**Hand-over after visit: university locomotion laboratory**

The group studies how very small machines get over rough ground. It wants a tethered hopping robot of one gram, inside a cage that lets it roll upright again. Students will use it every day, so the first ones matter more than polish. They expect to take 20 a year.

What they asked for:

- Mass 1.0 g without the tether. It carries no payload.
- A hop of at least 200 mm from a level floor, moving at least 50 mm forward in a known direction.
- After landing any way up on a hard floor, it must get back on its feet with no hand touching it. A few tries are fine.
- One hop every two seconds, and 200 hops before any repair.
- It must fit in a 70 mm cube, tether not counted, because the compartments of their test course are that size.
- Their bench driver supplies 6 V in either polarity and regulates the current. No electronics are wanted on board. Heat in the robot, averaged over a run of hops, must stay within 0.86 W.
- Indoor use, dry, at room temperature.

Price: they can pay about 250 euros each, including bought parts and shop hours. Nothing is set aside for moulds or dies.

The work goes to our small laser-cutting and laminating shop. One technician does all the assembly by hand under a microscope. Sheet has to come from the grades that the shop keeps, which don't include carbon fibre. Small bought items can be ordered from catalogues.

The designer's answer:

**Where one gram goes**

A 200 mm hop needs a take-off speed of √(2 × 9.81 × 0.2) = 2.0 m/s. With no battery on board, the motor is the heaviest item. A 4 x 12 mm coreless motor weighs 0.82 g. A 6 mm one of the same length would weigh about 0.82 × (6/4)² = 1.8 g, so the 4 mm size is settled and 0.18 g is left for everything else.

That decides the drive. A spring with a latch would store energy slowly, but it also needs a reduction to load it, and all three won't fit in 0.18 g along with a foot and a cage. I let the motor throw itself instead, though the lift for that overruns the 0.18 g too. It rides on a lift above the foot, winds a line toward the tip of a mast, and snatches the foot off the floor when it brakes near the top. Reversing the current winds a second line, which pulls the motor back down. The heaviest part is also the moving mass, which suits a jump.

**Guiding the lift**

The launch line pulls 8 mm from the middle of the robot. On a sliding guide with a 5 mm bushing and a friction coefficient of 0.2, friction would take 2 × 0.2 × 8 / 5 = 64% of the pull. I use a Sarrus linkage: folding legs whose hinge axes run in two directions, so that only straight lift remains free. Two legs at right angles would do, but they leave one long side of the plate unsupported. I take two 10 mm wide side legs and one 4.7 mm rear leg, and leave the fourth side open for the mast.

Each leg has two links of 20.5 mm. They would be straight at 40.8 mm of lift; I stop at 40, with the links 12 degrees from straight, so the knees can't snap through.

The hinges are polyimide film, 0.025 mm thick and free over 0.45 mm. At full stroke each bends 78 degrees, a strain of 0.0125 × 1.36 / 0.45 = 3.8%. That gives a slight permanent set, which I accept because the lift is driven both ways. The next gauge down, 0.013 mm, has a seventh of the bending stiffness, and by my estimate it would buckle at peak pull.

Here the price decides. Pins and bushes in nine hinges would be days of microscope work. Instead I laser-cut flat sheets and press them on three pins into one stack of eleven layers, 0.6 mm thick. One last cut frees the whole linkage. No die or mould is needed.

The skins are 0.122 mm phenolic laminate. G10 is stronger, but would add about 50 mg over all the skins. Both link and plate skins are windowed frames. In the links, the film also spans the window. The sheets lie with their fibres at 45 degrees, which stiffens the links against twist.

**The winch**

The rotor has an inertia of about 0.29 g mm², mostly the coil. Wound on the bare 0.7 mm shaft, the line would run at 0.425 mm radius, and the rotor would count as 0.29 / 0.425² = 1.6 g, more than the mass that it lifts. I build the drum up with two layers of dead turns. The working turns then lie at 0.695 mm, the rotor counts as 0.6 g, and one turn moves 4.37 mm.

About 0.93 g moves with the lift, so it needs 2.0 × 1.15 / 0.93 = 2.47 m/s before it picks up the rest. With the rotor that is ½ × 1.53 g × 2.47² = 4.7 mJ. I ramp the current from 0.25 to 0.56 A over 12 mm and hold it to 26 mm. At an assumed 0.37 mN m per ampere the pull rises from 0.13 to 0.3 N and puts in 6.8 mJ. The rest is for friction, hinges and weight. At 2.7 m/s the motor needs 0.56 × 7 + 1.44 = 5.4 V. Half a metre of tether, out and back, takes another 0.3 V, which leaves only 0.3 V of the driver's 6.

The launch line pulls outside the motor's front bush, farthest out with the lift folded. At 0.3 N the bush then carries 0.3 × 11.7 / 7.7 = 0.46 N, or 0.65 MPa, and the shaft bends to about 36 MPa. Both are low: at 1.4 m/s the bush sees at most 0.9 MPa m/s, of about 1.8 for oiled sintered bronze, and the steel yields above 300 MPa. A 0.5 N snatch in the retraction line, nearer the motor, still puts less than 1 MPa on the bush.

Two pressed discs, 4 mm across, part the shaft into two bays. Each line is knotted behind an eye in its disc. The retraction line is also the upper stop: at 40 mm it is fully paid out. The folded laminate is the lower stop. The current is reversed before either is reached, so the motor does its own braking.

**Mast, foot and cage**

The mast is two 0.3 mm carbon rods, 16 mm apart at the foot and 2 mm at the tip, 54.5 mm up. The launch bay lies in their plane. Seen along the shaft, the discs clear the rods by 0.3 mm a side at full stroke. The line pulls the tip back toward the base, so I count each rod as pinned at both ends: the pair buckles a little under 0.4 N. Rods of 0.25 mm would manage half of that, less than the 0.3 N stall.

A solid 32 mm square foot of 0.2 mm G10 would weigh 0.37 g. I cut it to a truss of about 0.05 g, with diagonals 0.7 mm wide that swell to 1.6 mm near the bottom plate. G10 earns its weight here, because the retraction line can snatch one tie with 0.5 N.

For 50 mm forward at 200 mm height, the thrust must lean atan(50 / 800) = 3.6 degrees. I take 6 degrees, away from the mast, to allow for the tether. Four carbon stubs on the mast's side and the cage ends opposite form that plane. The two short stubs stand beside the mast and take its thrust to the floor.

A moulded cage is ruled out by tooling. Two straight 0.25 mm carbon rods are sprung into the foot instead, at 0.75% strain at the crown. They weigh 11 mg each. Folded, the motor's axis lies 2.8 mm above the foot, so the weight is low and the cage can roll. The arches cross 3.3 mm toward the mast and belly out there, since no knee on that side can push the robot off the floor.

**Wires, assembly and repair**

Two leads rise from the motor's end cap to solder splices, then 0.2 mm enamelled copper runs slack to the driver.

The technician bonds the linkage to the foot, presses the discs against gauges, winds and glues the lines, and glues the motor down. Stubs and mast follow. Both lines are tied with the linkage folded, the retraction line first with 8.4 working turns on the drum. A 40 mm gauge checks the upper stop before the knots are glued. The arches and tether come last. Nothing unscrews: a broken arch is cut out and replaced, while a torn hinge costs a new linkage.

**Check**

- Mass 1.0 g: missed. Motor 0.82, linkage 0.19, foot 0.05, rods 0.04, and solder, lines and glue 0.05 make 1.15 g, before the sheet adhesive. The linkage alone outweighs the 0.18 g that the motor leaves, so trimming won't cure it. Will the laboratory take at least 1.2 g, with adhesive and stiffer legs, or must I look for a lighter motor and work out the launch afresh?
- 70 mm cube: met, about 59 mm tall on its feet and 55 mm across opposite ribs.
- 200 mm hop: missed as drawn. The energy is there, but the phenolic legs are soft. I estimate that the motor pitches by more than 30 degrees in the hardest launch, and the mast tip may lean on the cage. The side legs must be made stiffer against twist before a hop is worth testing, hinges included. G10 skins alone, at up to 50 mg more, aren't enough: each side leg has four film flexures in a row, at 32 N mm a radian apiece, and however stiff the links are, these let the motor pitch by 0.3 × 8 × 4 / (2 × 32) = 0.15 rad, or 9 degrees. I have to work out wider or fewer flexures together with the stiffer links, and then weigh the linkage again. The model below still has the phenolic links and the 0.82 g motor, and it can't be released until the legs hold the motor level and the laboratory has answered on the mass.
- 50 mm forward: to be tested; the lean gives 84 mm at 200 mm height, without the tether.
- Righting: to be tested. After a slow retraction the robot can rest on any of the three sides with a knee, so the retraction must be quick enough to jolt it off.
- 6 V: to be tested. The motor is a 3 V type, run above that only in short pulses. Each one's torque constant must be measured and the currents scaled to a 0.3 N stall, as the mast has little in hand.
- Heat 0.86 W: met. That is 0.35 A held continuously; a launch at 0.56 A lasts under 30 ms. Even six such pulses in two seconds, for a hop and a few tries at righting, average 6 × 0.03 × 2.2 / 2 = 0.2 W. Pressing on the folded stop at 0.17 A all the while would add 0.17² × 7 = 0.2 W.
- No electronics on board: met; apart from the tether, the electrical parts are the motor, its leads and two splices.
- Indoors, dry, at room temperature: to be tested. Dry air harms none of the materials, but cyanoacrylate softens near 80 °C, so the can's temperature must be measured over a run of hops.
- One hop every two seconds: to be tested. The flight takes 0.4 s, and the rest must be enough to settle and roll upright.
- 200 hops: to be tested, the hinges first.
- 250 euros: not costed. Flat laser work, one pressing, stocked sheet and straight bought rod serve it, but bought parts and shop hours must be added up before release.

design.py (build123d, millimetres) builds the pieces and their assembly, and ends with product, the parts list, where each made piece names the folder of its shop programs. Its other words: bodies: what moves as one, the first standing still; joins: how the copies of a body hold; joints: a tree, each at 0 in the pose drawn; stops: copies that meet at the end of a range; loops: pins that close a linkage; couples: gears, screws, belts and cables; cables: drawn only; order: each copy with the way it comes from, and how far; show: about six seconds of the product at work; in_place: wound, tied or threaded where it sits; carries: the load of its use; yearly: how many are made in a year; spec: the ratings, loads, sizes and flows of such a product; drives: what moves each axis; tools: tool points with their payload.

FILE: design.py
"""One-gram hopping robot: a coreless motor winches itself up a mast on a three-legged Sarrus linkage, inside a righting cage."""
from functools import cache
from math import asin, atan2, ceil, cos, degrees, hypot, pi, radians, sin, sqrt, tan

from build123d import *


# Sizes are in the foot's frame: z = 0 on top of the foot, the motor's leads toward +x, the mast toward -x.

# Materials
# The fibres of every sheet lie at 45 degrees to x: along the foot's spars, and on the bias in the links, which it stiffens against twist.
LAMINATE = "phenolic laminate"
FOOT_LAMINATE = "G10 laminate"
FILM = "polyimide film"
CARBON_GRAMS = 0.00155  # a cubic millimetre

# Eleven-layer laminate: two halves of skin, adhesive, film, adhesive, skin, bonded to each other at the knee tabs
SKIN_T = 0.122
FILM_T = 0.025
BOND_T = 0.013  # heat-bonded acrylic sheet adhesive under each skin and between the halves, none in the hinges; also the other glue lines
HALF_T = 2 * (SKIN_T + BOND_T) + FILM_T
# Each layer is one sheet. The sheets are stacked on three pins and pressed flat, and one last cut releases the whole linkage.
LAYER_SIZE = (50, 60)
LAYER_X = 10  # middle of the plate to the middle of the sheet
LAYER_PIN_D = 2  # ISO 8734 dowels in the press plate and the laser's bed
LAYER_PINS = [(-10, -24), (-10, 24), (31, 0)]
OVERRUN = 0.3  # of the first cuts into the waste

# Sarrus linkage
PLATE_L = 10
PLATE_W = 5
LINK_L = 20.5  # hinge line to hinge line
WIDE = PLATE_L  # the two side legs
NARROW = 4.7  # the rear leg
BORDER = {WIDE: 1.3, NARROW: 1.0}  # frame beside the window
END_BORDER = 1.1
TAB_L = 1.0
SPINE_W = 1.0  # between the two windows of a plate, under the motor
# A hinge is castellated in five fields. The film bridges the outer two and the middle one; in the other two a tooth of the link
# reaches to the hinge line, so that the rows of teeth stand only 0.2 apart and yet each web bends evenly over its whole length.
# A wide hinge resists pitch with 32 N mm a radian and buckles at 3 times the peak pull. Its polyimide strains 3% in the highest jump
# and 3.8% at full stroke, of the 70% that it bears; the slight set does no harm, since the lift is driven both ways.
# All twelve flexures together hold the lift back by 0.02 N as drawn and 0.08 N at full stroke.
FIELDS = 5
FLEX_L = 0.45  # free film between the skins
SETBACK = FLEX_L / 2  # hinge line to either end of a web
TOOTH_PLAY = 0.1  # both sides of a tooth together
FLEX_R = 0.45  # film's mid-plane radius in a hinge as drawn
# Each link's film runs on to the middle of the plate and is bonded there on both faces, over 16 mm2 on a side leg and 6 on the rear one
FILM_GAP = 0.2  # slits between the plate's skins part the layer, so that each link has its own film
TAIL_L = (PLATE_W - FILM_GAP) / 2
NECK = {width: side - FLEX_L - sqrt(2) * FILM_GAP for width, side in ((WIDE, PLATE_L), (NARROW, PLATE_W))}  # width of a flexure at the plate
STROKE = 40
LINK_ANGLE = 51
RUN, RISE = LINK_L * cos(radians(LINK_ANGLE)), LINK_L * sin(radians(LINK_ANGLE))
FLEX_SETBACK, FLEX_ARC = FLEX_R * tan(radians(LINK_ANGLE / 2)), FLEX_R * radians(LINK_ANGLE)
FLEX_GAIN = 2 * FLEX_SETBACK - FLEX_ARC  # by which the film cuts the corner at a hinge line
KNEE_GAP = HALF_T + BOND_T  # between the two films of a knee
# The two flexures of a knee turn as one hinge about their common pole, and the tab rides with the upper link
KNEE_AXIS = Vector(RUN - KNEE_GAP / 2 * tan(radians(LINK_ANGLE / 2)), 0, RISE + KNEE_GAP / 2)
TOP_ANGLE = degrees(asin((STROKE + KNEE_GAP) / 2 / KNEE_AXIS.length) - asin(KNEE_GAP / 2 / KNEE_AXIS.length))
Z_BOTTOM = BOND_T + HALF_T / 2
Z_KNEE = Z_BOTTOM + RISE + KNEE_GAP / 2
Z_TOP = 2 * Z_KNEE - Z_BOTTOM
LEGS = {"left": (-90, PLATE_W / 2, WIDE), "right": (90, PLATE_W / 2, WIDE), "rear": (0, PLATE_L / 2, NARROW)}  # heading, centre to hinge, width

# Foot
# The short stubs take the mast's thrust straight to the floor; the spars bear only the linkage's moment and the retraction line's pull.
FOOT_T = 0.2
ANCHOR_R = 25
CORNER_R = 22.5
RIM = CORNER_R / sqrt(2)  # half the side of the rim
NODE = RIM / 2  # where the braces cross the diagonals
SPAR_W = 0.7
ROOT_W = 1.6  # of a spar where it leaves the bottom plate
ROOT_R = (1, 3, 7.5)  # from the centre: where a root begins, is widest and runs out
TIE_W = 0.35
RIM_W = 0.25
BRACE_W = 0.15
TRUSS_R = 0.1  # in the corners of the truss
GLUE_PLAY = 0.2  # rods in laser-cut holes
LAND_W = 0.25  # round each hole

# Tilting feet for forward hops: four stubs and the rear arch ends stand on one plane
TILT = 6
STUB_D = 0.5
STUB_DOWN = 4.7
STUB_UP = 0.8
LONG_R = CORNER_R - 0.5  # the long stubs stand just inside the rim's corners
SHORT_R = CORNER_R / 2 + 1  # the short stubs stand just outside the mast rods
SHORT_UP = 0.4

# Mast
MAST_D = 0.3  # the pair stays straight to 0.38 N; a launch puts 0.18 N on it, a stall 0.3
MAST_DOWN = 0.6  # through the foot
MAST_H = 54.5
MAST_TIP_Y = 1.0  # the discs pass between the rods all the way, with 0.9 a side at the top of a jump and 0.3 at full stroke
MAST_LEAN = degrees(atan2(NODE - MAST_TIP_Y, MAST_H))

# Cage. It leans toward the mast and bellies out on that side, where no knee can push the robot off the floor:
# folded, the robot finds no rest there and rolls onto its feet by its own weight.
ARCH_D = 0.25
CAGE_H = 56
INNER_H = CAGE_H - ARCH_D - BOND_T
CROWN_X = -3.3  # where the arches cross
CROWN_OFF = -CROWN_X / sqrt(2)  # the same, along and across a diagonal
ARCH_LEAN = degrees(atan2(CROWN_OFF, CAGE_H))
FRONT_SPLAY, FRONT_ARCS = 21, [(30, 15), (50, 50)]  # on the mast's side; radius and sweep of flank and shoulder
REAR_SPLAY, REAR_ARCS = 9, [(95, 17), (32, 30)]
FRONT_TAIL = 1.8  # through the foot

# Glue beads and solder splices: diameter, length
ANCHOR_BEAD = (1.15, 2.1)
ANCHOR_BEAD_IN = 0.55  # along the spar from the rod
STUB_BEAD = (1.3, 1.2)
MAST_BEAD = (1.3, 2.8)
TIP_BEAD = (1.4, 5.2)
TIP_BRIDGE = (1.3, 3.2)  # from rod to rod
MAST_BEAD_R = (CORNER_R / 2 + SHORT_R) / 2
CROWN_BEADS = [(0.8, 2.0), (0.9, 2.6)]  # along the inner and the outer arch
CROWN_DROP = (1.2, 1.7)
CROWN_DROPS = (1.2, 2.7)  # two lobes hang this far from the crossing
CROWN_SLANT = 27  # toward the mast
ARCH_BEAD = (0.8, 2.8)
ARCH_BEAD_UP = 1.5
HEEL_DROP = (0.8, 0.7)
HEEL_CLEAR = 0.05  # the rod stands on the floor, not the glue
KNOT_BEAD = (0.8, 1.0)
DISC_BEAD = (1.8, 0.5)
EYE_BEAD = (0.7, 0.7)  # round the knot behind a disc's eye
GLUE_BED = (SPINE_W, 9.0)
SPLICE = (1.0, 1.3)

# Motor, along its own z from the front face
CAN_D = 4
CAN_L = 12
CAN_EDGE = 0.3
CAP_D = 4.4
CAP_L = 0.7
SHAFT_D = 0.7
SHAFT_OUT = 4.2
BOSS_L = 0.3
CAN_WALL, CAN_FRONT = 0.35, 0.4  # the wall returns the magnet's flux
SLEEVE_D, SLEEVE_END = 1.5, -8.4
BUSH_D, BUSH_L, BUSH_BORE = 1.1, 1.0, 0.73
MAGNET_D, MAGNET_Z = 2.3, (-8.2, -0.8)
COIL_D, COIL_BORE, COIL_Z = 3.1, 2.5, (-9.3, -1.1)
WASHER_D, WASHER_T, END_PLAY = 1.4, 0.15, 0.05
HUB_D, COMMUTATOR_D, COMMUTATOR_END = 0.9, 1.1, -10.8
SEGMENTS, SEGMENT_GAP = 3, 0.08
PLUG_Z, SHAFT_END = -11.0, -11.4
BRUSH_T, BRUSH_W, BRUSH_POST, BRUSH_Z = 0.06, 0.4, 1.1, -9.7
FINGERS, FINGER_L, FINGER_W, FINGER_PRELOAD = 3, 1.3, 0.15, 0.02
LEAD_D = 0.7
LEAD_Y = 0.55
LEAD_DEPTH = 1.0
TETHER_D = 0.2  # enamelled copper
X_MOTOR = -PLATE_L / 2
Z_SEAT = Z_TOP + HALF_T / 2
Z_SHAFT = Z_SEAT + BOND_T + CAP_D / 2  # the end cap clears the folded rear leg

# Winch. Each line is knotted behind the eye of a disc and wound tight along the shaft and back. These 20 and 24 dead turns never come off;
# they build the drum up until the rotor's inertia counts for less than the carriage's, and the working turns lie on them in a single layer.
DISC_D = 4.0
DISC_T = SKIN_T
DISC_BORE = SHAFT_D - 0.01  # reamed, a press fit on the 0.7 mm motor shaft
EYE_D, EYE_R = 0.3, 1.0
RETRACT_BAY = 1.55
LAUNCH_BAY = 1.9  # in the plane of the mast, so that the line loads the mast along its rods
DISC_Z = (BOSS_L + RETRACT_BAY, BOSS_L + RETRACT_BAY + DISC_T + LAUNCH_BAY)
COLLAR_L = (DISC_BEAD[1] - DISC_T) / 2
LINE_D = 0.15
LINE_PITCH = 0.135  # braid lies a little flattened
KNOT_D = 3 * LINE_D  # a double overhand knot
KNOT_Z = DISC_T + BOND_T + sqrt(KNOT_D ** 2 - EYE_D ** 2) / 2  # seated in the eye
DEAD_LAYERS = 2
DRUM_R = (SHAFT_D + LINE_D) / 2 + DEAD_LAYERS * LINE_PITCH
MM_A_TURN = 2 * pi * DRUM_R
MEAN_PULL, PEAK_PULL = 0.09, 0.3  # newtons at the drum
SNATCH_PULL = 0.5  # newtons as the creeping rotor ends a retraction
X_RETRACT = X_MOTOR - BOSS_L - RETRACT_BAY / 2
KNOT_Y = 5.3


def floor_depth(x):
    """How far the floor lies under the top of the foot."""
    return STUB_DOWN - (x + LONG_R / sqrt(2)) * tan(radians(TILT))


def retract_run(lift):
    """The retraction line's slope from the foot, and its length from there to the top of the drum."""
    height = Z_SHAFT - 2 * RISE + lift
    reach = hypot(KNOT_Y, height)
    slope = atan2(height, KNOT_Y) + asin(DRUM_R / reach)
    return slope, sqrt(reach ** 2 - DRUM_R ** 2) + DRUM_R * slope


SHORT_DOWN = floor_depth(-SHORT_R / sqrt(2))
MAST_UP = MAST_H / cos(radians(MAST_LEAN))
REAR_TAIL = floor_depth(ANCHOR_R / sqrt(2)) / cos(radians(REAR_SPLAY))
# On its tilting feet the whole robot leans toward +x, the way it hops
STANCE = Pos(0, 0, floor_depth(0) * cos(radians(TILT)) + STUB_D / 2 * sin(radians(TILT))) * Rot(0, TILT, 0)
MOTOR = STANCE * Pos(X_MOTOR, 0, Z_SHAFT) * Rot(0, -90, 0)
MASTS = [Pos(-NODE, side * NODE, 0) * Rot(side * MAST_LEAN, 0, 0) for side in (-1, 1)]
ARCHES = [Rot(0, 0, side * 45) * Rot(-side * ARCH_LEAN, 0, 0) for side in (-1, 1)]
CORNERS = [Rot(0, 0, turn) for turn in (225, 135, 45, 315)]  # the first two lie on the mast's side
ANCHORS = [corner * Pos(ANCHOR_R, 0, 0) for corner in CORNERS]
RIB_ENDS = [Rot(-side * ARCH_LEAN, 0, 0) * Rot(0, splay, 0) for side, splay in ((-1, FRONT_SPLAY), (1, FRONT_SPLAY), (1, REAR_SPLAY), (-1, REAR_SPLAY))]
CROWN = Pos(CROWN_X, 0, CAGE_H)
KNOT = (X_RETRACT, KNOT_Y, 0)
RETRACT_SLOPES, RETRACT_FREE = zip(retract_run(0), retract_run(STROKE))
RETRACT_L = RETRACT_FREE[1] - DRUM_R * RETRACT_SLOPES[1]  # from the knot to the glued end; none of it lies on the drum at full stroke
RETRACT_WOUND = RETRACT_L - RETRACT_FREE[0]  # working length on the drum when folded, from the glued end to the top of the drum
SKINS = [Pos(0, 0, -HALF_T / 2), Pos(0, 0, HALF_T / 2 - SKIN_T)]  # outer and inner skin about their film

# Leads and tether, from the middle of the end cap
CAP = Vector(X_MOTOR + CAN_L + CAP_L, 0, Z_SHAFT)
RED_WAY = [(-LEAD_DEPTH, -LEAD_Y, 0), (3, -LEAD_Y, -0.3), (6.5, -1, 0.7), (9.5, -1, 5.3)]
BLUE_WAY = [(-LEAD_DEPTH, LEAD_Y, 0), (3, LEAD_Y, 0), (8.5, 1, 0.9), (11.7, 1, 4)]
RED_TETHER = [(14, -1, 14), (23, -1, 17.3), (33, -1, 23), (38, -1, 26), (42, -1, 23)]
BLUE_TETHER = [(13.2, 1, 3.2), (15, 1, 7.5), (18.5, 1, 15.5), (26, 1, 25.3), (36.5, 1, 29), (42, 1, 27.5)]
SPLICES = [CAP + lead[-1] + (0, 0, SPLICE[1] / 2) for lead in (RED_WAY, BLUE_WAY)]


# Linkage

def hinge_gap(width):
    """The castellated gap in the skins along a hinge line on the y axis; the link lies toward +x."""
    pitch = width / FIELDS
    with BuildSketch(mode=Mode.PRIVATE) as gap:
        Rectangle(SETBACK, 2 * width, align=(Align.MAX, Align.CENTER))
        for x, count in ((0, FIELDS // 2 + 1), (-SETBACK, FIELDS // 2)):
            with Locations((x, 0)), GridLocations(0, 2 * pitch, 1, count):
                Rectangle(FLEX_L, pitch + TOOTH_PLAY)
    return gap.sketch


def link_skin(width):
    hinge = hinge_gap(width)
    with BuildPart() as skin:
        with BuildSketch():
            with Locations((LINK_L / 2, 0)):
                Rectangle(LINK_L, width)
                Rectangle(LINK_L - 2 * END_BORDER, width - 2 * BORDER[width], mode=Mode.SUBTRACT)
            with Locations(Pos(0, 0), Pos(LINK_L, 0) * Rot(0, 0, 180)):
                add(hinge, mode=Mode.SUBTRACT)
        extrude(amount=SKIN_T)
    return skin.part


def knee_skin(width):
    hinge = Rot(0, 0, 180) * hinge_gap(width)
    with BuildPart() as skin:
        with BuildSketch():
            Rectangle(TAB_L, width, align=(Align.MIN, Align.CENTER))
            add(hinge, mode=Mode.SUBTRACT)
        extrude(amount=SKIN_T)
    return skin.part


def webs(width, across):
    """The three strips of film that bridge a hinge, from y to y, within that overall width."""
    pitch = width / FIELDS
    return [(max((k - 0.5) * pitch, -across / 2), min((k + 0.5) * pitch, across / 2)) for k in range(-(FIELDS // 2), FIELDS // 2 + 1, 2)]


def film_tail(width):
    """The mitred end of a film that lies in the plate, behind a hinge line on the y axis."""
    half = NECK[width] / 2
    with BuildSketch(mode=Mode.PRIVATE) as tail:
        Polygon((-SETBACK, -half), (-SETBACK, half), (-SETBACK - half, 0), align=None)
        Rectangle(2 * TAIL_L, width, mode=Mode.INTERSECT)
    return tail.sketch


def link_film(width):
    """Window pane and both flexures of a link; one tail lies in the plate, the other in the knee tab."""
    along, level, tail = Vector(1, 0), Vector(1, 0).rotate(Axis.Z, -LINK_ANGLE), film_tail(width)
    with BuildPart() as film:
        with BuildSketch(Plane(Rot(0, LINK_ANGLE, 0))):
            add(tail)
        with BuildSketch(), Locations((LINK_L / 2, 0)):
            Rectangle(LINK_L - FLEX_L, width)
        with BuildSketch(Plane(Pos(LINK_L, 0, 0) * Rot(0, LINK_ANGLE, 0))), Locations((SETBACK, 0)):
            Rectangle(TAB_L + FLEX_GAIN - SETBACK, width, align=(Align.MIN, Align.CENTER))
        extrude(amount=FILM_T / 2, both=True)
        for hinge, before, after, across in ((Vector(0, 0), level, along, NECK[width]), (along * LINK_L, along, level, width)):
            for low, high in webs(width, across):
                with BuildSketch(Plane.XZ.offset(-high)):
                    with BuildLine():
                        FilletPolyline(hinge - before * SETBACK, hinge, hinge + after * SETBACK, radius=FLEX_R)
                    trace(line_width=FILM_T)
                extrude(amount=high - low, dir=(0, -1, 0))
    return film.part


def make_wide_link_skin():
    return link_skin(WIDE)


def make_narrow_link_skin():
    return link_skin(NARROW)


def make_wide_knee_skin():
    return knee_skin(WIDE)


def make_narrow_knee_skin():
    return knee_skin(NARROW)


def make_wide_link_film():
    return link_film(WIDE)


def make_narrow_link_film():
    return link_film(NARROW)


def make_plate_skin():
    hinges = [Rot(0, 0, turn) * Pos(root, 0) * hinge_gap(width) for turn, root, width in LEGS.values()]
    with BuildPart() as skin:
        with BuildSketch():
            Rectangle(PLATE_L, PLATE_W)
            Rectangle(PLATE_L - 2 * END_BORDER, PLATE_W - 2 * END_BORDER, mode=Mode.SUBTRACT)
            Rectangle(PLATE_L, SPINE_W)
            for hinge in hinges:
                add(hinge, mode=Mode.SUBTRACT)
        extrude(amount=SKIN_T)
    return skin.part


# Foot, mast and cage

def square_ring(half, width, turn=0):
    with BuildSketch(mode=Mode.PRIVATE) as ring:
        Rectangle(2 * half + width, 2 * half + width, rotation=turn)
        Rectangle(2 * half - width, 2 * half - width, rotation=turn, mode=Mode.SUBTRACT)
    return ring.sketch


@cache
def make_foot():
    rings = [square_ring(RIM, RIM_W), square_ring(CORNER_R / 2, BRACE_W, 45), square_ring(NODE, BRACE_W)]
    holes = [(CORNERS, ANCHOR_R, ARCH_D), (CORNERS[:2], LONG_R, STUB_D), (CORNERS[:2], SHORT_R, STUB_D), (CORNERS[:2], CORNER_R / 2, MAST_D)]
    root_edge = [(radius, width / 2) for radius, width in zip(ROOT_R, (SPAR_W, ROOT_W, SPAR_W))]
    with BuildPart() as foot:
        with BuildSketch():
            for turn in (45, -45):
                Rectangle(2 * ANCHOR_R, SPAR_W, rotation=turn)
            for ring in rings:
                add(ring)
            for x in (-NODE, X_RETRACT):  # ties across the mast's two diagonals, one under each bay of the winch
                with Locations((x, 0)):
                    Rectangle(TIE_W, -2 * x)
            for corners, radius, rod_d in holes:
                with Locations(*[corner * Pos(radius, 0) for corner in corners]):
                    Circle((rod_d + GLUE_PLAY) / 2 + LAND_W)
            offset(amount=TRUSS_R)
            offset(amount=-TRUSS_R)
            with Locations(*CORNERS):
                Polygon(*[(x, -y) for x, y in root_edge], *root_edge[::-1], align=None)
            for corners, radius, rod_d in holes:
                with Locations(*[corner * Pos(radius, 0) for corner in corners]):
                    Circle((rod_d + GLUE_PLAY) / 2, mode=Mode.SUBTRACT)
        extrude(amount=-FOOT_T)
    return foot.part


def rod(d, low, high, bore=0):
    with BuildPart() as bar:
        with BuildSketch(Plane.XY.offset(low)):
            Circle(d / 2)
            if bore:
                Circle(bore / 2, mode=Mode.SUBTRACT)
        extrude(amount=high - low)
    return bar.part


def make_mast_rod():
    return rod(MAST_D, -MAST_DOWN, MAST_UP)


def make_long_stub():
    return rod(STUB_D, -STUB_DOWN, STUB_UP)


def make_short_stub():
    return rod(STUB_D, -SHORT_DOWN, SHORT_UP)


def rib_run(splay, arcs, reach, height):
    """A rib's straight length and its three bends (radius, sweep), from its anchor to the crossing, where it lies level."""
    heading, x, z = radians(90 - splay), reach, 0
    out, up = cos(heading), sin(heading)
    for radius, sweep_angle in arcs:
        turned = heading + radians(sweep_angle)
        x, z, heading = x + radius * (sin(turned) - sin(heading)), z + radius * (cos(heading) - cos(turned)), turned
    crown_slope = (1 + cos(heading)) / sin(heading)
    straight = (height - z - x * crown_slope) / (up + out * crown_slope)
    return straight, [*arcs, ((x + straight * out) / sin(heading), 180 - degrees(heading))]


def arch_run(height):
    """An arch from its rear end to its front end: straight, six bends, straight."""
    slant = height / cos(radians(ARCH_LEAN))
    rear, rising = rib_run(REAR_SPLAY, REAR_ARCS, ANCHOR_R + CROWN_OFF, slant)
    front, falling = rib_run(FRONT_SPLAY, FRONT_ARCS, ANCHOR_R - CROWN_OFF, slant)
    return REAR_TAIL + rear, rising + falling[::-1], front + FRONT_TAIL


def arch(height):
    rear, bends, front = arch_run(height)
    end = Plane(Pos(ANCHOR_R, 0, 0) * Rot(0, REAR_SPLAY, 0)).offset(-REAR_TAIL)
    with BuildPart() as bow:
        with BuildLine(Plane.XZ) as path:
            run = PolarLine((end.origin.X, end.origin.Z), rear, 90 - REAR_SPLAY)
            for radius, sweep_angle in bends:
                run = JernArc(run @ 1, run % 1, radius, sweep_angle)
            Line(run @ 1, run @ 1 + (run % 1) * front)
        with BuildSketch(end):
            Circle(ARCH_D / 2)
        sweep(path=path.line)
    return bow.part


def make_inner_arch():
    return arch(INNER_H)


def make_outer_arch():
    return arch(CAGE_H)


# Glue beads: drops of cyanoacrylate, less what they wet

def drop(d, length):
    """An ellipsoid along z."""
    with BuildPart() as blob:
        with BuildSketch(Plane.XZ):
            Ellipse(d / 2, length / 2)
            split(bisect_by=Plane.YZ)
        revolve(axis=Axis.Z)
    return blob.part


def bead(drops, wetted):
    with BuildPart() as glue:
        for blob in drops:
            add(blob)
        for piece in wetted:
            add(piece, mode=Mode.SUBTRACT)
    return glue.part


def foot_about(radius, corner=0):
    """The foot as seen from a point on one of its diagonals."""
    return (CORNERS[corner] * Pos(radius, 0, 0)).inverse() * make_foot()


def anchor_glue(corner):
    """It holds a rib in the foot."""
    rib, tail = RIB_ENDS[corner], FRONT_TAIL if corner < 2 else REAR_TAIL
    drops = [Pos(-ANCHOR_BEAD_IN, 0, 0) * Rot(0, 90, 0) * drop(*ANCHOR_BEAD)]
    if corner in (1, 2):
        drops.append(rib * Pos(0, 0, ARCH_BEAD_UP) * drop(*ARCH_BEAD))
    if corner in (2, 3):
        drops.append(rib * Pos(0, 0, HEEL_DROP[1] / 2 + HEEL_CLEAR - tail) * drop(*HEEL_DROP))
    return bead(drops, [foot_about(ANCHOR_R, corner), rib * rod(ARCH_D, -tail, ARCH_BEAD_UP + ARCH_BEAD[1])])


def make_left_anchor_bead():
    return anchor_glue(0)


def make_right_anchor_bead():
    return anchor_glue(1)


def make_right_heel_bead():
    return anchor_glue(2)


def make_left_heel_bead():
    return anchor_glue(3)


def make_knot_bead():
    """Locks the retraction line's knot on the foot."""
    return bead([Rot(90, 0, 0) * drop(*KNOT_BEAD)], [Pos(KNOT).inverse() * make_foot()])


def make_stub_bead():
    return bead([drop(*STUB_BEAD)], [foot_about(LONG_R), make_long_stub()])


def mast_bead(corner):
    """One drop holds a mast rod and the short stub beside it."""
    mast = (CORNERS[corner] * Pos(MAST_BEAD_R, 0, 0)).inverse() * MASTS[corner] * make_mast_rod()
    stub = Pos(SHORT_R - MAST_BEAD_R, 0, 0) * make_short_stub()
    return bead([Rot(0, 90, 0) * drop(*MAST_BEAD)], [foot_about(MAST_BEAD_R, corner), mast, stub])


def make_left_mast_bead():
    return mast_bead(0)


def make_right_mast_bead():
    return mast_bead(1)


def make_tip_bead():
    """A bridge of glue over both rod tips, and a tear round the launch line's knot."""
    d, length = TIP_BEAD
    rods = [Pos(NODE, 0, -MAST_H) * place * make_mast_rod() for place in MASTS]
    with BuildPart() as tear:
        with BuildSketch(Plane.XZ):
            with BuildLine():
                top = CenterArc((0, -d / 4), d / 2, 90, -90 - MAST_LEAN)
                Polyline(top @ 1, (MAST_D / 2, d / 4 - length), (0, d / 4 - length), top @ 0)
            make_face()
        revolve(axis=Axis.Z)
    return bead([tear.part, Pos(0, 0, -d / 4) * Rot(90, 0, 0) * drop(*TIP_BRIDGE)], rods)


def make_crown_bead():
    arches = [CROWN.inverse() * place * bow for place, bow in zip(ARCHES, (make_inner_arch(), make_outer_arch()))]
    along = [place * Pos(0, 0, -ARCH_D / 2) * Rot(0, 90, 0) * drop(d, length) for place, (d, length) in zip(ARCHES, CROWN_BEADS)]
    return bead([*along, *[Rot(0, CROWN_SLANT, 0) * Pos(0, 0, -depth) * drop(*CROWN_DROP) for depth in CROWN_DROPS]], arches)


def make_disc_bead():
    """A collar on both faces of a pressed disc. It fills the eye, buries the knot and soaks the primed turns next to the disc, 1 mm clear of the bush."""
    length = DISC_BEAD[1]
    drops = [Pos(0, 0, DISC_T / 2) * drop(*DISC_BEAD), Pos(EYE_R, 0, KNOT_D / 2) * drop(*EYE_BEAD)]
    return bead(drops, [rod(2 * DRUM_R, -length, 0), winding(0, RETRACT_BAY), make_separator_disc(), rod(SHAFT_D, -length, length)])


def make_glue_bed():
    """The fillet of glue between top plate and can."""
    width, length = GLUE_BED
    with BuildPart() as bed:
        with BuildSketch():
            SlotOverall(length, width)
        extrude(amount=CAN_D / 2)
        with BuildSketch(Plane.YZ):
            with Locations((0, Z_SHAFT - Z_SEAT)):
                Circle(CAN_D / 2)
        extrude(amount=length, both=True, mode=Mode.SUBTRACT)
    return bed.part


def make_solder_splice():
    return drop(*SPLICE)


# Winch

def make_separator_disc():
    with BuildPart() as disc:
        with BuildSketch():
            Circle(DISC_D / 2)
            Circle(DISC_BORE / 2, mode=Mode.SUBTRACT)
            with Locations((EYE_R, 0)):
                Circle(EYE_D / 2, mode=Mode.SUBTRACT)
        extrude(amount=DISC_T)
    return disc.part


def winding(wound, bay):
    """A line on the shaft, from its disc toward the motor: knot, tail through the eye, dead layers, one glued turn and the working turns."""
    dead_r, dead_turns = DRUM_R - LINE_PITCH, int((bay - COLLAR_L) / LINE_PITCH)
    with BuildPart() as coil:
        with BuildSketch(Plane.XZ):
            with Locations((SHAFT_D / 2, 0)):
                Rectangle(dead_r - SHAFT_D / 2, dead_turns * LINE_PITCH, align=(Align.MIN, Align.MAX))
            for radius, turns in ((dead_r, dead_turns), (DRUM_R, 1 + round(wound / MM_A_TURN))):
                with Locations(*[(radius, -BOND_T - LINE_D / 2 - k * LINE_PITCH) for k in range(turns)]):
                    Circle(LINE_D / 2)
        revolve(axis=Axis.Z)
        with BuildLine(Plane.XZ) as tail:
            FilletPolyline((dead_r, -LINE_D / 2), (EYE_R, -LINE_D / 2), (EYE_R, KNOT_Z), radius=LINE_D)
        with BuildSketch(Plane(tail.line @ 0, z_dir=tail.line % 0)):
            Circle(LINE_PITCH / 2)
        sweep(path=tail.line)
        with Locations((EYE_R, 0, KNOT_Z)):
            Sphere(KNOT_D / 2)
    return coil.part


def make_launch_line():
    return winding(2 * RISE, LAUNCH_BAY)


def make_retraction_line():
    return winding(RETRACT_WOUND - 2 * RISE, RETRACT_BAY)


# The bought coreless motor

def make_motor_can():
    with BuildPart() as can:
        Cylinder(CAN_D / 2, CAN_L, align=(Align.CENTER, Align.CENTER, Align.MAX))
        fillet(can.edges().sort_by(Axis.Z)[-1], CAN_EDGE)
        with BuildSketch(Plane.XY.offset(-CAN_FRONT)):
            Circle(CAN_D / 2 - CAN_WALL)
        extrude(amount=-CAN_L, mode=Mode.SUBTRACT)
        Hole(SLEEVE_D / 2)
    return can.part


def make_motor_sleeve():
    return rod(SLEEVE_D, SLEEVE_END, BOSS_L, BUSH_D)


def make_motor_bush():
    return rod(BUSH_D, 0, BUSH_L, BUSH_BORE)


def make_motor_magnet():
    return rod(MAGNET_D, *MAGNET_Z, SLEEVE_D)


def make_motor_shaft():
    with BuildPart() as shaft:
        with BuildSketch(Plane.XY.offset(SHAFT_END)):
            Circle(SHAFT_D / 2)
        extrude(amount=SHAFT_OUT - SHAFT_END)
        chamfer(shaft.edges().filter_by(GeomType.CIRCLE), SHAFT_D / 10)
    return shaft.part


def make_motor_coil():
    return rod(COIL_D, *COIL_Z, COIL_BORE)


def make_motor_washer():
    return rod(WASHER_D, SLEEVE_END - END_PLAY - WASHER_T, SLEEVE_END - END_PLAY, SHAFT_D)


def make_motor_hub():
    with BuildPart() as hub:
        for d, low, high in ((COIL_BORE, COIL_Z[0], SLEEVE_END - END_PLAY - WASHER_T), (HUB_D, COMMUTATOR_END, COIL_Z[0])):
            with BuildSketch(Plane.XY.offset(low)):
                Circle(d / 2)
                Circle(SHAFT_D / 2, mode=Mode.SUBTRACT)
            extrude(amount=high - low)
    return hub.part


def make_motor_commutator():
    with BuildPart() as commutator:
        with BuildSketch(Plane.XY.offset(COMMUTATOR_END)):
            Circle(COMMUTATOR_D / 2)
            Circle(HUB_D / 2, mode=Mode.SUBTRACT)
            with PolarLocations(HUB_D / 2, SEGMENTS):
                Rectangle(HUB_D / 2, SEGMENT_GAP, mode=Mode.SUBTRACT)
        extrude(amount=COIL_Z[0] - COMMUTATOR_END)
    return commutator.part


def make_motor_brush():
    """A post in the end cap, with a tab for its lead and three fingers sprung against the commutator."""
    with BuildPart() as brush:
        with BuildSketch(Plane.XZ.offset(COMMUTATOR_D / 2 - FINGER_PRELOAD)):
            with Locations((BRUSH_POST, BRUSH_Z)):
                Rectangle(BRUSH_W, CAN_L + CAP_L - LEAD_DEPTH + BRUSH_Z, align=Align.MAX)
            with Locations(*[(BRUSH_POST, BRUSH_Z - 2 * k * FINGER_W) for k in range(FINGERS)], (BRUSH_POST, LEAD_DEPTH + FINGER_W - CAN_L - CAP_L)):
                Rectangle(FINGER_L, FINGER_W, align=Align.MAX)
        extrude(amount=BRUSH_T)
    return brush.part


def make_motor_end_cap():
    brush = make_motor_brush()
    with BuildPart() as cap:
        with BuildSketch(Plane.XY.offset(-CAN_L)):
            Circle(CAP_D / 2)
        extrude(amount=-CAP_L)
        fillet(cap.edges().filter_by(GeomType.CIRCLE), CAN_EDGE / 2)
        with BuildSketch(Plane.XY.offset(-CAN_L)):
            Circle(CAN_D / 2 - CAN_WALL)
        extrude(amount=CAN_L + PLUG_Z)
        with BuildSketch(Plane.XY.offset(PLUG_Z)):
            Circle(BUSH_BORE / 2 + END_PLAY)
        extrude(amount=SHAFT_END - END_PLAY - PLUG_Z, mode=Mode.SUBTRACT)
        with BuildSketch(Plane.XY.offset(-CAN_L - CAP_L)):
            with GridLocations(0, 2 * LEAD_Y, 1, 2):
                Circle(LEAD_D / 2)
        extrude(amount=LEAD_DEPTH, mode=Mode.SUBTRACT)
        with PolarLocations(0, 2):
            add(brush, mode=Mode.SUBTRACT)
    return cap.part


# Places. The upper half of the linkage is the lower half turned over.

def halves(turn=0, root=0):
    """The film planes of the bottom and the top plate, at a hinge line."""
    return [STANCE * Rot(0, 0, turn) * Pos(root, 0, Z_KNEE) * Rot(flip, 0, 0) * Pos(0, 0, Z_BOTTOM - Z_KNEE) for flip in (0, 180)]


def roots(width):
    return [half for turn, root, w in LEGS.values() if w == width for half in halves(turn, root)]

LINK = Rot(0, -LINK_ANGLE, 0)
KNEE = Pos(RUN, 0, RISE)

if __name__ == "__main__":
    plate_skin = make_plate_skin()
    wide_skin, wide_film, wide_knee = make_wide_link_skin(), make_wide_link_film(), make_wide_knee_skin()
    narrow_skin, narrow_film, narrow_knee = make_narrow_link_skin(), make_narrow_link_film(), make_narrow_knee_skin()
    mast_rod, long_stub, short_stub, disc = make_mast_rod(), make_long_stub(), make_short_stub(), make_separator_disc()
    stub_bead, disc_bead, splice = make_stub_bead(), make_disc_bead(), make_solder_splice()
    bush, brush = make_motor_bush(), make_motor_brush()
    assembly = Compound(children=[
        STANCE * make_foot(),  # Foot-1
        *[half * side * plate_skin for half in halves() for side in SKINS],  # Plate skin
        *[root * LINK * side * wide_skin for root in roots(WIDE) for side in SKINS],  # Wide link skin
        *[root * LINK * wide_film for root in roots(WIDE)],  # Wide link film
        *[root * KNEE * side * wide_knee for root in roots(WIDE) for side in SKINS],  # Wide knee skin
        *[root * LINK * side * narrow_skin for root in roots(NARROW) for side in SKINS],  # Narrow link skin
        *[root * LINK * narrow_film for root in roots(NARROW)],  # Narrow link film
        *[root * KNEE * side * narrow_knee for root in roots(NARROW) for side in SKINS],  # Narrow knee skin
        *[STANCE * place * mast_rod for place in MASTS],  # Mast rod
        *[STANCE * corner * Pos(LONG_R, 0, 0) * long_stub for corner in CORNERS[:2]],  # Long stub
        *[STANCE * corner * Pos(SHORT_R, 0, 0) * short_stub for corner in CORNERS[:2]],  # Short stub
        STANCE * ARCHES[0] * make_inner_arch(),  # Inner arch-1
        STANCE * ARCHES[1] * make_outer_arch(),  # Outer arch-1
        STANCE * ANCHORS[0] * make_left_anchor_bead(),  # Left anchor bead-1
        STANCE * ANCHORS[1] * make_right_anchor_bead(),  # Right anchor bead-1
        STANCE * ANCHORS[2] * make_right_heel_bead(),  # Right heel bead-1
        STANCE * ANCHORS[3] * make_left_heel_bead(),  # Left heel bead-1
        STANCE * Pos(KNOT) * make_knot_bead(),  # Knot bead-1
        *[STANCE * corner * Pos(LONG_R, 0, 0) * stub_bead for corner in CORNERS[:2]],  # Stub bead
        STANCE * CORNERS[0] * Pos(MAST_BEAD_R, 0, 0) * make_left_mast_bead(),  # Left mast bead-1
        STANCE * CORNERS[1] * Pos(MAST_BEAD_R, 0, 0) * make_right_mast_bead(),  # Right mast bead-1
        STANCE * Pos(-NODE, 0, MAST_H) * make_tip_bead(),  # Tip bead-1
        STANCE * CROWN * make_crown_bead(),  # Crown bead-1
        STANCE * Pos(0, 0, Z_SEAT) * make_glue_bed(),  # Glue bed-1
        MOTOR * make_motor_can(),  # Motor can-1
        MOTOR * make_motor_sleeve(),  # Motor sleeve-1
        MOTOR * make_motor_magnet(),  # Motor magnet-1
        *[MOTOR * Pos(0, 0, z) * bush for z in (BOSS_L - BUSH_L, SLEEVE_END)],  # Motor bush
        MOTOR * make_motor_end_cap(),  # Motor end cap-1
        *[MOTOR * Rot(0, 0, turn) * brush for turn in (0, 180)],  # Motor brush
        MOTOR * make_motor_shaft(),  # Motor shaft-1
        MOTOR * make_motor_coil(),  # Motor coil-1
        MOTOR * make_motor_hub(),  # Motor hub-1
        MOTOR * make_motor_washer(),  # Motor washer-1
        MOTOR * make_motor_commutator(),  # Motor commutator-1
        *[MOTOR * Pos(0, 0, z) * disc for z in DISC_Z],  # Separator disc
        *[MOTOR * Pos(0, 0, z) * disc_bead for z in DISC_Z],  # Disc bead
        MOTOR * Pos(0, 0, DISC_Z[1]) * make_launch_line(),  # Launch line-1
        MOTOR * Pos(0, 0, DISC_Z[0]) * make_retraction_line(),  # Retraction line-1
        *[STANCE * Pos(place) * splice for place in SPLICES],  # Solder splice
    ])


# Product

def at(*point, frame=STANCE):
    return [round(v, 6) for v in (frame * Pos(*point)).position]


def way(*direction, frame=STANCE):
    return [round(v, 9) for v in ((frame * Pos(*direction)).position - frame.position).normalized()]


def copies(name, count, first=1):
    return [f"{name}-{k}" for k in range(first, first + count)]


def made(name, material, finish, **more):
    return {name: {"folder": name.lower().replace(" ", "_"), "material": material, "finish": finish, **more}}


def carbon_rod(name, d, length, **more):
    return {name: {"bought": f"pultruded carbon fibre rod {d} x {length:.1f} mm", "material": "carbon fibre", "finish": CARBON,
                   "grams": round(pi * d ** 2 / 4 * length * CARBON_GRAMS, 4), **more}}


def arch_length(height):
    rear, bends, front = arch_run(height)
    return rear + front + sum(radius * radians(sweep_angle) for radius, sweep_angle in bends)


def motor_part(name, material, finish, grams):
    return {f"Motor {name}": {"bought": "coreless DC motor 4 x 12 mm, 7 ohm, 3 V, 0.7 mm shaft, N35 magnet", "material": material, "finish": finish, "grams": grams}}


def wire(d, finish, points, first, last, on):
    """A cable through points; it leaves along first and arrives along last."""
    ways = [first, *(b - a for a, b in zip(points, points[2:])), last]
    return {"d": d, "finish": finish, "through": [[body, at(*p), way(*w)] for body, p, w in zip(on, points, ways)]}


def line(start, end):
    """A length of 3 kg polyethylene line from the drum to the frame; its slack is left out"""
    start, end = Vector(start), Vector(end)
    glued = start - (end - start).normalized() * LINE_D
    return wire(LINE_D, "white plastic", [glued, start, end], end - start, end - start, ["rotor", "carriage", "frame"])


CARBON, AMBER, GLUE = "#343438 plastic", "#e0c010 plastic", "#dde2e6 plastic"
UP, DOWN, AHEAD = way(0, 0, 1), way(0, 0, -1), way(-1, 0, 0)
STATOR = ["Motor can-1", "Motor sleeve-1", "Motor magnet-1", "Motor end cap-1", *copies("Motor bush", 2), *copies("Motor brush", 2)]
ROTOR = ["Motor shaft-1", "Motor coil-1", "Motor hub-1", "Motor washer-1", "Motor commutator-1"]
LIFT = [-2 * RISE, STROKE - 2 * RISE]
FOLD = [-LINK_ANGLE - 0.1, ceil(TOP_ANGLE) - LINK_ANGLE]  # flat to full stroke; the lift's stops end it, the hinges have none
ANCHOR_BEADS = ["Left anchor bead-1", "Right anchor bead-1", "Right heel bead-1", "Left heel bead-1"]
BEADS = {**{copy: ["Foot-1", bow] for copy, bow in zip(ANCHOR_BEADS, ["Outer arch-1", "Inner arch-1"] * 2)},
         "Stub bead-1": ["Foot-1", "Long stub-1"], "Stub bead-2": ["Foot-1", "Long stub-2"],
         "Left mast bead-1": ["Foot-1", "Mast rod-1", "Short stub-1"], "Right mast bead-1": ["Foot-1", "Mast rod-2", "Short stub-2"],
         "Tip bead-1": copies("Mast rod", 2), "Crown bead-1": ["Inner arch-1", "Outer arch-1"],
         "Knot bead-1": ["Foot-1"],
         "Disc bead-1": ["Motor shaft-1", "Separator disc-1"], "Disc bead-2": ["Motor shaft-1", "Separator disc-2"],
         "Glue bed-1": ["Plate skin-3", "Motor can-1"]}
LINES = ["Retraction line-1", "Launch line-1"]

leg_bodies, leg_joins, leg_joints, leg_loops, lower_films, leg_steps = {}, [], [], [], [], []
for index, (leg, (turn, root, width)) in enumerate(LEGS.items()):
    kind, n = ("Wide", index) if width == WIDE else ("Narrow", 0)
    skins, tabs, films = copies(f"{kind} link skin", 4, 4 * n + 1), copies(f"{kind} knee skin", 4, 4 * n + 1), copies(f"{kind} link film", 2, 2 * n + 1)
    low, high = halves(turn, root)
    lower, upper = f"{leg} lower link", f"{leg} upper link"
    leg_bodies |= {lower: [*skins[:2], films[0]], upper: [*skins[2:], films[1], *tabs]}
    leg_joins += [[layer, films[k // 2], "glue"] for layers in (skins, tabs, copies("Plate skin", 4)) for k, layer in enumerate(layers)]
    leg_joins += [[tabs[a], tabs[b], "glue"] for a, b in ((0, 1), (1, 3), (3, 2))]  # the middle pair face to face; the outer pairs through their film
    across = way(0, 1, 0, frame=low)
    leg_joints += [
        {"name": f"{leg} upper hinge", "type": "hinge", "on": "carriage", "moves": upper, "at": at(0, 0, 0, frame=high), "axis": across, "range": FOLD, "flexes": films[1]},
        {"name": f"{leg} knee", "type": "hinge", "on": upper, "moves": lower, "at": at(*KNEE_AXIS, frame=low), "axis": way(0, -1, 0, frame=low), "range": [2 * a for a in FOLD], "flexes": films[0]}]
    leg_loops += [{"name": f"{leg} lower hinge", "between": [lower, "frame"], "at": at(0, 0, 0, frame=low), "axis": across, "flexes": films[0]}]
    lower_films += [{"put": [films[0]], "from": UP, "travel": 20}]
    leg_steps += [{"put": [copy], "from": way(0, 0, side, frame=frame), "travel": 3} for copy, frame, side in (
        (skins[0], low * LINK, -1), (skins[1], low * LINK, 1), (tabs[0], low, -1), (tabs[1], low, 1),
        (tabs[3], low, 1), (films[1], low, 1), (tabs[2], low, 1), (skins[3], high * LINK, 1), (skins[2], high * LINK, -1))]

product = {
    "name": "One-gram tethered hopping robot with righting cage",
    "yearly": 20,  # a laboratory build
    "pieces": {
        **made("Foot", FOOT_LAMINATE, CARBON),
        **made("Plate skin", LAMINATE, CARBON),
        **made("Wide link skin", LAMINATE, CARBON),
        **made("Narrow link skin", LAMINATE, CARBON),
        **made("Wide knee skin", LAMINATE, CARBON),
        **made("Narrow knee skin", LAMINATE, CARBON),
        **made("Separator disc", LAMINATE, CARBON),
        **made("Wide link film", FILM, AMBER, flexible=True),
        **made("Narrow link film", FILM, AMBER, flexible=True),
        **carbon_rod("Long stub", STUB_D, STUB_UP + STUB_DOWN),
        **carbon_rod("Short stub", STUB_D, SHORT_UP + SHORT_DOWN),
        **carbon_rod("Mast rod", MAST_D, MAST_UP + MAST_DOWN),
        # The arches are bought straight and sprung into the foot, to 0.75% of strain at the crown
        **carbon_rod("Inner arch", ARCH_D, arch_length(INNER_H), flexible=True),
        **carbon_rod("Outer arch", ARCH_D, arch_length(CAGE_H), flexible=True),
        # The motor is one bought unit of 0.82 g, run over its rated voltage in short pulses; its mass is shared among the parts drawn
        **motor_part("can", "steel DC01", "nickel", 0.4),
        **motor_part("sleeve", "stainless steel 304", "steel", 0.056),
        **motor_part("magnet", "neodymium magnet", "nickel", 0.13),
        **motor_part("bush", "sintered bronze", "brass", 0.004),
        **motor_part("end cap", "PBT-GF30", "#d8d6d2 plastic", 0.03),
        **motor_part("brush", "phosphor bronze", "brass", 0.0007),
        **motor_part("shaft", "stainless steel 420", "steel", 0.046),
        **motor_part("coil", "copper", "copper", 0.136),
        **motor_part("hub", "PBT-GF30", "black plastic", 0.007),
        **motor_part("washer", "PTFE", "white plastic", 0.0004),
        **motor_part("commutator", "copper", "copper", 0.004),
        **{name: {"bought": "braided polyethylene fishing line 0.15 mm, 3 kg test", "material": "HDPE", "finish": "white plastic"} for name in ("Launch line", "Retraction line")},
        **{copy[:-2]: {"bought": f"cyanoacrylate resin, {copy[:-2].lower()}", "material": "cyanoacrylate resin", "finish": GLUE} for copy in BEADS},
        "Solder splice": {"bought": "tin solder", "material": "tin", "finish": "nickel", "grams": 0.005},
    },
    "bodies": {
        "frame": ["Foot-1"],
        "carriage": ["Plate skin-3", "Plate skin-4", "Glue bed-1", *STATOR, *copies("Solder splice", 2)],
        "rotor": [*ROTOR, *copies("Separator disc", 2), *copies("Disc bead", 2), *LINES],
        **leg_bodies,
    },
    "joins": [
        *leg_joins,
        *[[*copies("Plate skin", 2, first), "glue"] for first in (1, 3)],  # their adhesive meets in the film's slits and at the open end
        ["Plate skin-1", "Foot-1", "glue"],
        *[[disc, "Motor shaft-1", "press"] for disc in copies("Separator disc", 2)],
        *[[turns, held, "linked"] for turns, disc in zip(LINES, copies("Separator disc", 2)) for held in ("Motor shaft-1", disc)],  # wound on, and knotted behind the eye
        *[[copy, wetted, "glue"] for copy, pieces in BEADS.items() for wetted in pieces],
    ],
    "joints": [
        {"name": "lift", "type": "slide", "on": "frame", "moves": "carriage", "at": at(0, 0, Z_TOP), "axis": UP, "range": LIFT},
        {"name": "spool", "type": "hinge", "on": "carriage", "moves": "rotor", "at": at(X_MOTOR, 0, Z_SHAFT), "axis": AHEAD, "range": [mm * 360 / MM_A_TURN for mm in LIFT]},
        *leg_joints,
    ],
    "loops": leg_loops,
    "stops": [{"joint": "lift", "at": LIFT[0], "between": ["Plate skin-4", "Plate skin-2"]}],
    "couples": [{"follows": "spool", "drive": "lift", "ratio": 360 / MM_A_TURN, "cable": True}],
    # Direct drive: 4.37 mm a turn, 9.2 turns a stroke, 2.9 m/s at 40,000 rpm. At the winding's 0.37 mN m an ampere the rated pull takes 0.17 A,
    # the peak 0.56 A and 5.8 V. The rotor's 0.29 g mm2 count as 0.6 g on the line. The motor is its own brake:
    # Launch: the current rises from 0.25 to 0.56 A over the first 12 mm, so that the line doesn't snatch legs and mast, and holds to 26 mm
    # The retraction line picks up the foot, the rotor stands at 34 mm and the carriage at 35; neither mast nor line has to stop the rotor.
    # Retraction: up to 2.2 m/s, so that the spreading knees jolt the robot off any of the three sides that have one, then braked to 0.15 m/s
    # for the last 2 mm, at 0.17 A on the stop. The line is snatched with under 0.5 N, and the foot bears 1.2 there
    "drives": [{"joint": "lift", "by": ["Motor can-1", "Motor shaft-1"], "rated": MEAN_PULL, "peak": PEAK_PULL, "speed": 2900, "brake": False}],
    "tools": [{"on": "Motor can-1", "at": at(X_MOTOR + CAN_L / 2, 0, Z_SHAFT + CAN_D / 2), "payload_kg": 0}],  # it has no tool and carries nothing; the point is the top of the motor
    # Rail: one, from the bench controller's current-regulated H-bridge, up to 6 V, 0.35 A (0.56 A at most) in pulses of about 30 ms, either polarity.
    # Motor: bridge output A, tether wire, splice, red lead, brush, coil, brush, blue lead, splice, tether wire, output B.
    # The robot has no brake, encoder, sensor or board; current sensor, limiter, pulse timeout and stop switch are in the controller.
    # This knows the lift from the commutator's ripple in the current (six a turn, 0.73 mm each), counted from the folded stop.
    # A pulse warms the coil by 1.3 K, a stall at 0.17 A by 4 K a second: the timeout is 50 ms above that current and 0.5 s at it
    # The tether hangs slack and runs on about 0.5 m to the controller's terminals; its first 40 mm ride with the carriage here
    "cables": [
        line((-NODE, DRUM_R, Z_SHAFT), (-NODE, 0, MAST_H - TIP_BEAD[1] + TIP_BEAD[0] / 4)),
        line((X_RETRACT, DRUM_R, Z_SHAFT), KNOT),
        *[wire(LEAD_D, finish, [CAP + p for p in points], (1, 0, 0), (0.3, 0, 1), ["carriage"] * 4)
          for finish, points in (("#e0244c plastic", RED_WAY), ("#1c84c4 plastic", BLUE_WAY))],
        *[wire(TETHER_D, "copper", [start, *(CAP + p for p in points)], leaves, (1, 0, -0.5), ["carriage"] * (len(points) + 1))
          for start, leaves, points in zip(SPLICES, ((0.4, 0, 1), (1, 0, -1)), (RED_TETHER, BLUE_TETHER))],
    ],
    "order": [
        {"put": ["Foot-1"]},
        # No skin or film is ever loose: each stays in its sheet until the pinned stack is pressed and released. Here they are put on opened
        {"group": "linkage", "steps": [
            {"put": ["Plate skin-1"]},
            *lower_films,
            {"put": ["Plate skin-2"], "from": UP, "travel": 20},
            *leg_steps,
            {"put": ["Plate skin-4"], "from": DOWN, "travel": 3},
            {"put": ["Plate skin-3"], "from": UP, "travel": 3}]},
        {"put": ["@linkage"], "from": UP, "travel": 10},
        {"group": "winch", "steps": [
            {"put": STATOR + ROTOR},
            # A flat hollow punch presses each disc over the shaft's chamfer onto a slotted gauge as thick as its bay, which squares and spaces it
            {"put": ["Separator disc-1"], "from": AHEAD, "travel": 5},
            {"put": ["Retraction line-1"], "in_place": "wound"},
            {"put": ["Disc bead-1"], "in_place": "poured"},
            {"put": ["Separator disc-2"], "from": AHEAD, "travel": 5},
            {"put": ["Launch line-1"], "in_place": "wound"},
            {"put": ["Disc bead-2"], "in_place": "poured"}]},
        {"put": ["Glue bed-1"], "in_place": "poured"},
        {"put": ["@winch"], "from": UP, "travel": 10},
        {"put": copies("Long stub", 2) + copies("Short stub", 2), "from": UP, "travel": 8},
        *[{"put": [copy], "from": way(0, 0, 1, frame=STANCE * place), "travel": 8} for copy, place in zip(copies("Mast rod", 2), MASTS)],
        # Stubs are levelled on a 6 degree wedge. Both lines are tied taut with the linkage folded, so that they never pull against each other:
        # first the retraction line, with 8.4 working turns on the drum, then the launch line, with less than one.
        # A 40 mm gauge checks the upper stop before the beads lock the knots.
        {"put": [*copies("Stub bead", 2), "Left mast bead-1", "Right mast bead-1", "Tip bead-1", "Knot bead-1"], "in_place": "poured"},
        # Each arch is bowed by hand, and its ends are pushed into their holes one after the other
        {"put": ["Inner arch-1"], "from": UP, "travel": 60},
        {"put": ["Outer arch-1"], "from": UP, "travel": 60},
        # A jig holds the crossing in its place while the glue sets
        {"put": [*ANCHOR_BEADS, "Crown bead-1"], "in_place": "poured"},
        {"put": copies("Solder splice", 2), "from": way(1, 0, 0), "travel": 10},  # melted on where lead and tether meet
    ],
    "show": [
        {"move": {"lift": LIFT[0]}, "seconds": 1.6},  # retract: ready
        {"move": {"lift": LIFT[1]}, "seconds": 0.7},  # launch
        {"move": {"lift": LIFT[0]}, "seconds": 1.8},  # retract to roll upright
        {"move": {"lift": LIFT[1]}, "seconds": 0.7},  # launch again
        {"move": {"lift": 0}, "seconds": 1.2},  # sag in flight
    ],
    "carries": [{"on": ["Tip bead-1"], "newtons": PEAK_PULL, "way": DOWN}],  # the launch line on the mast
    # The loads are the launch line at stall, and the retraction line when folded and at full stroke.
    "spec": {"grams": 1.0, "volts": 6, "watts": 0.86, "loads": [
        {"on": "Tip bead-1", "newtons": PEAK_PULL, "way": DOWN, "at": at(-NODE, 0, MAST_H)},
        *[{"on": "Knot bead-1", "newtons": SNATCH_PULL, "way": way(0, -cos(slope), sin(slope)), "at": at(*KNOT)} for slope in RETRACT_SLOPES]]},
}
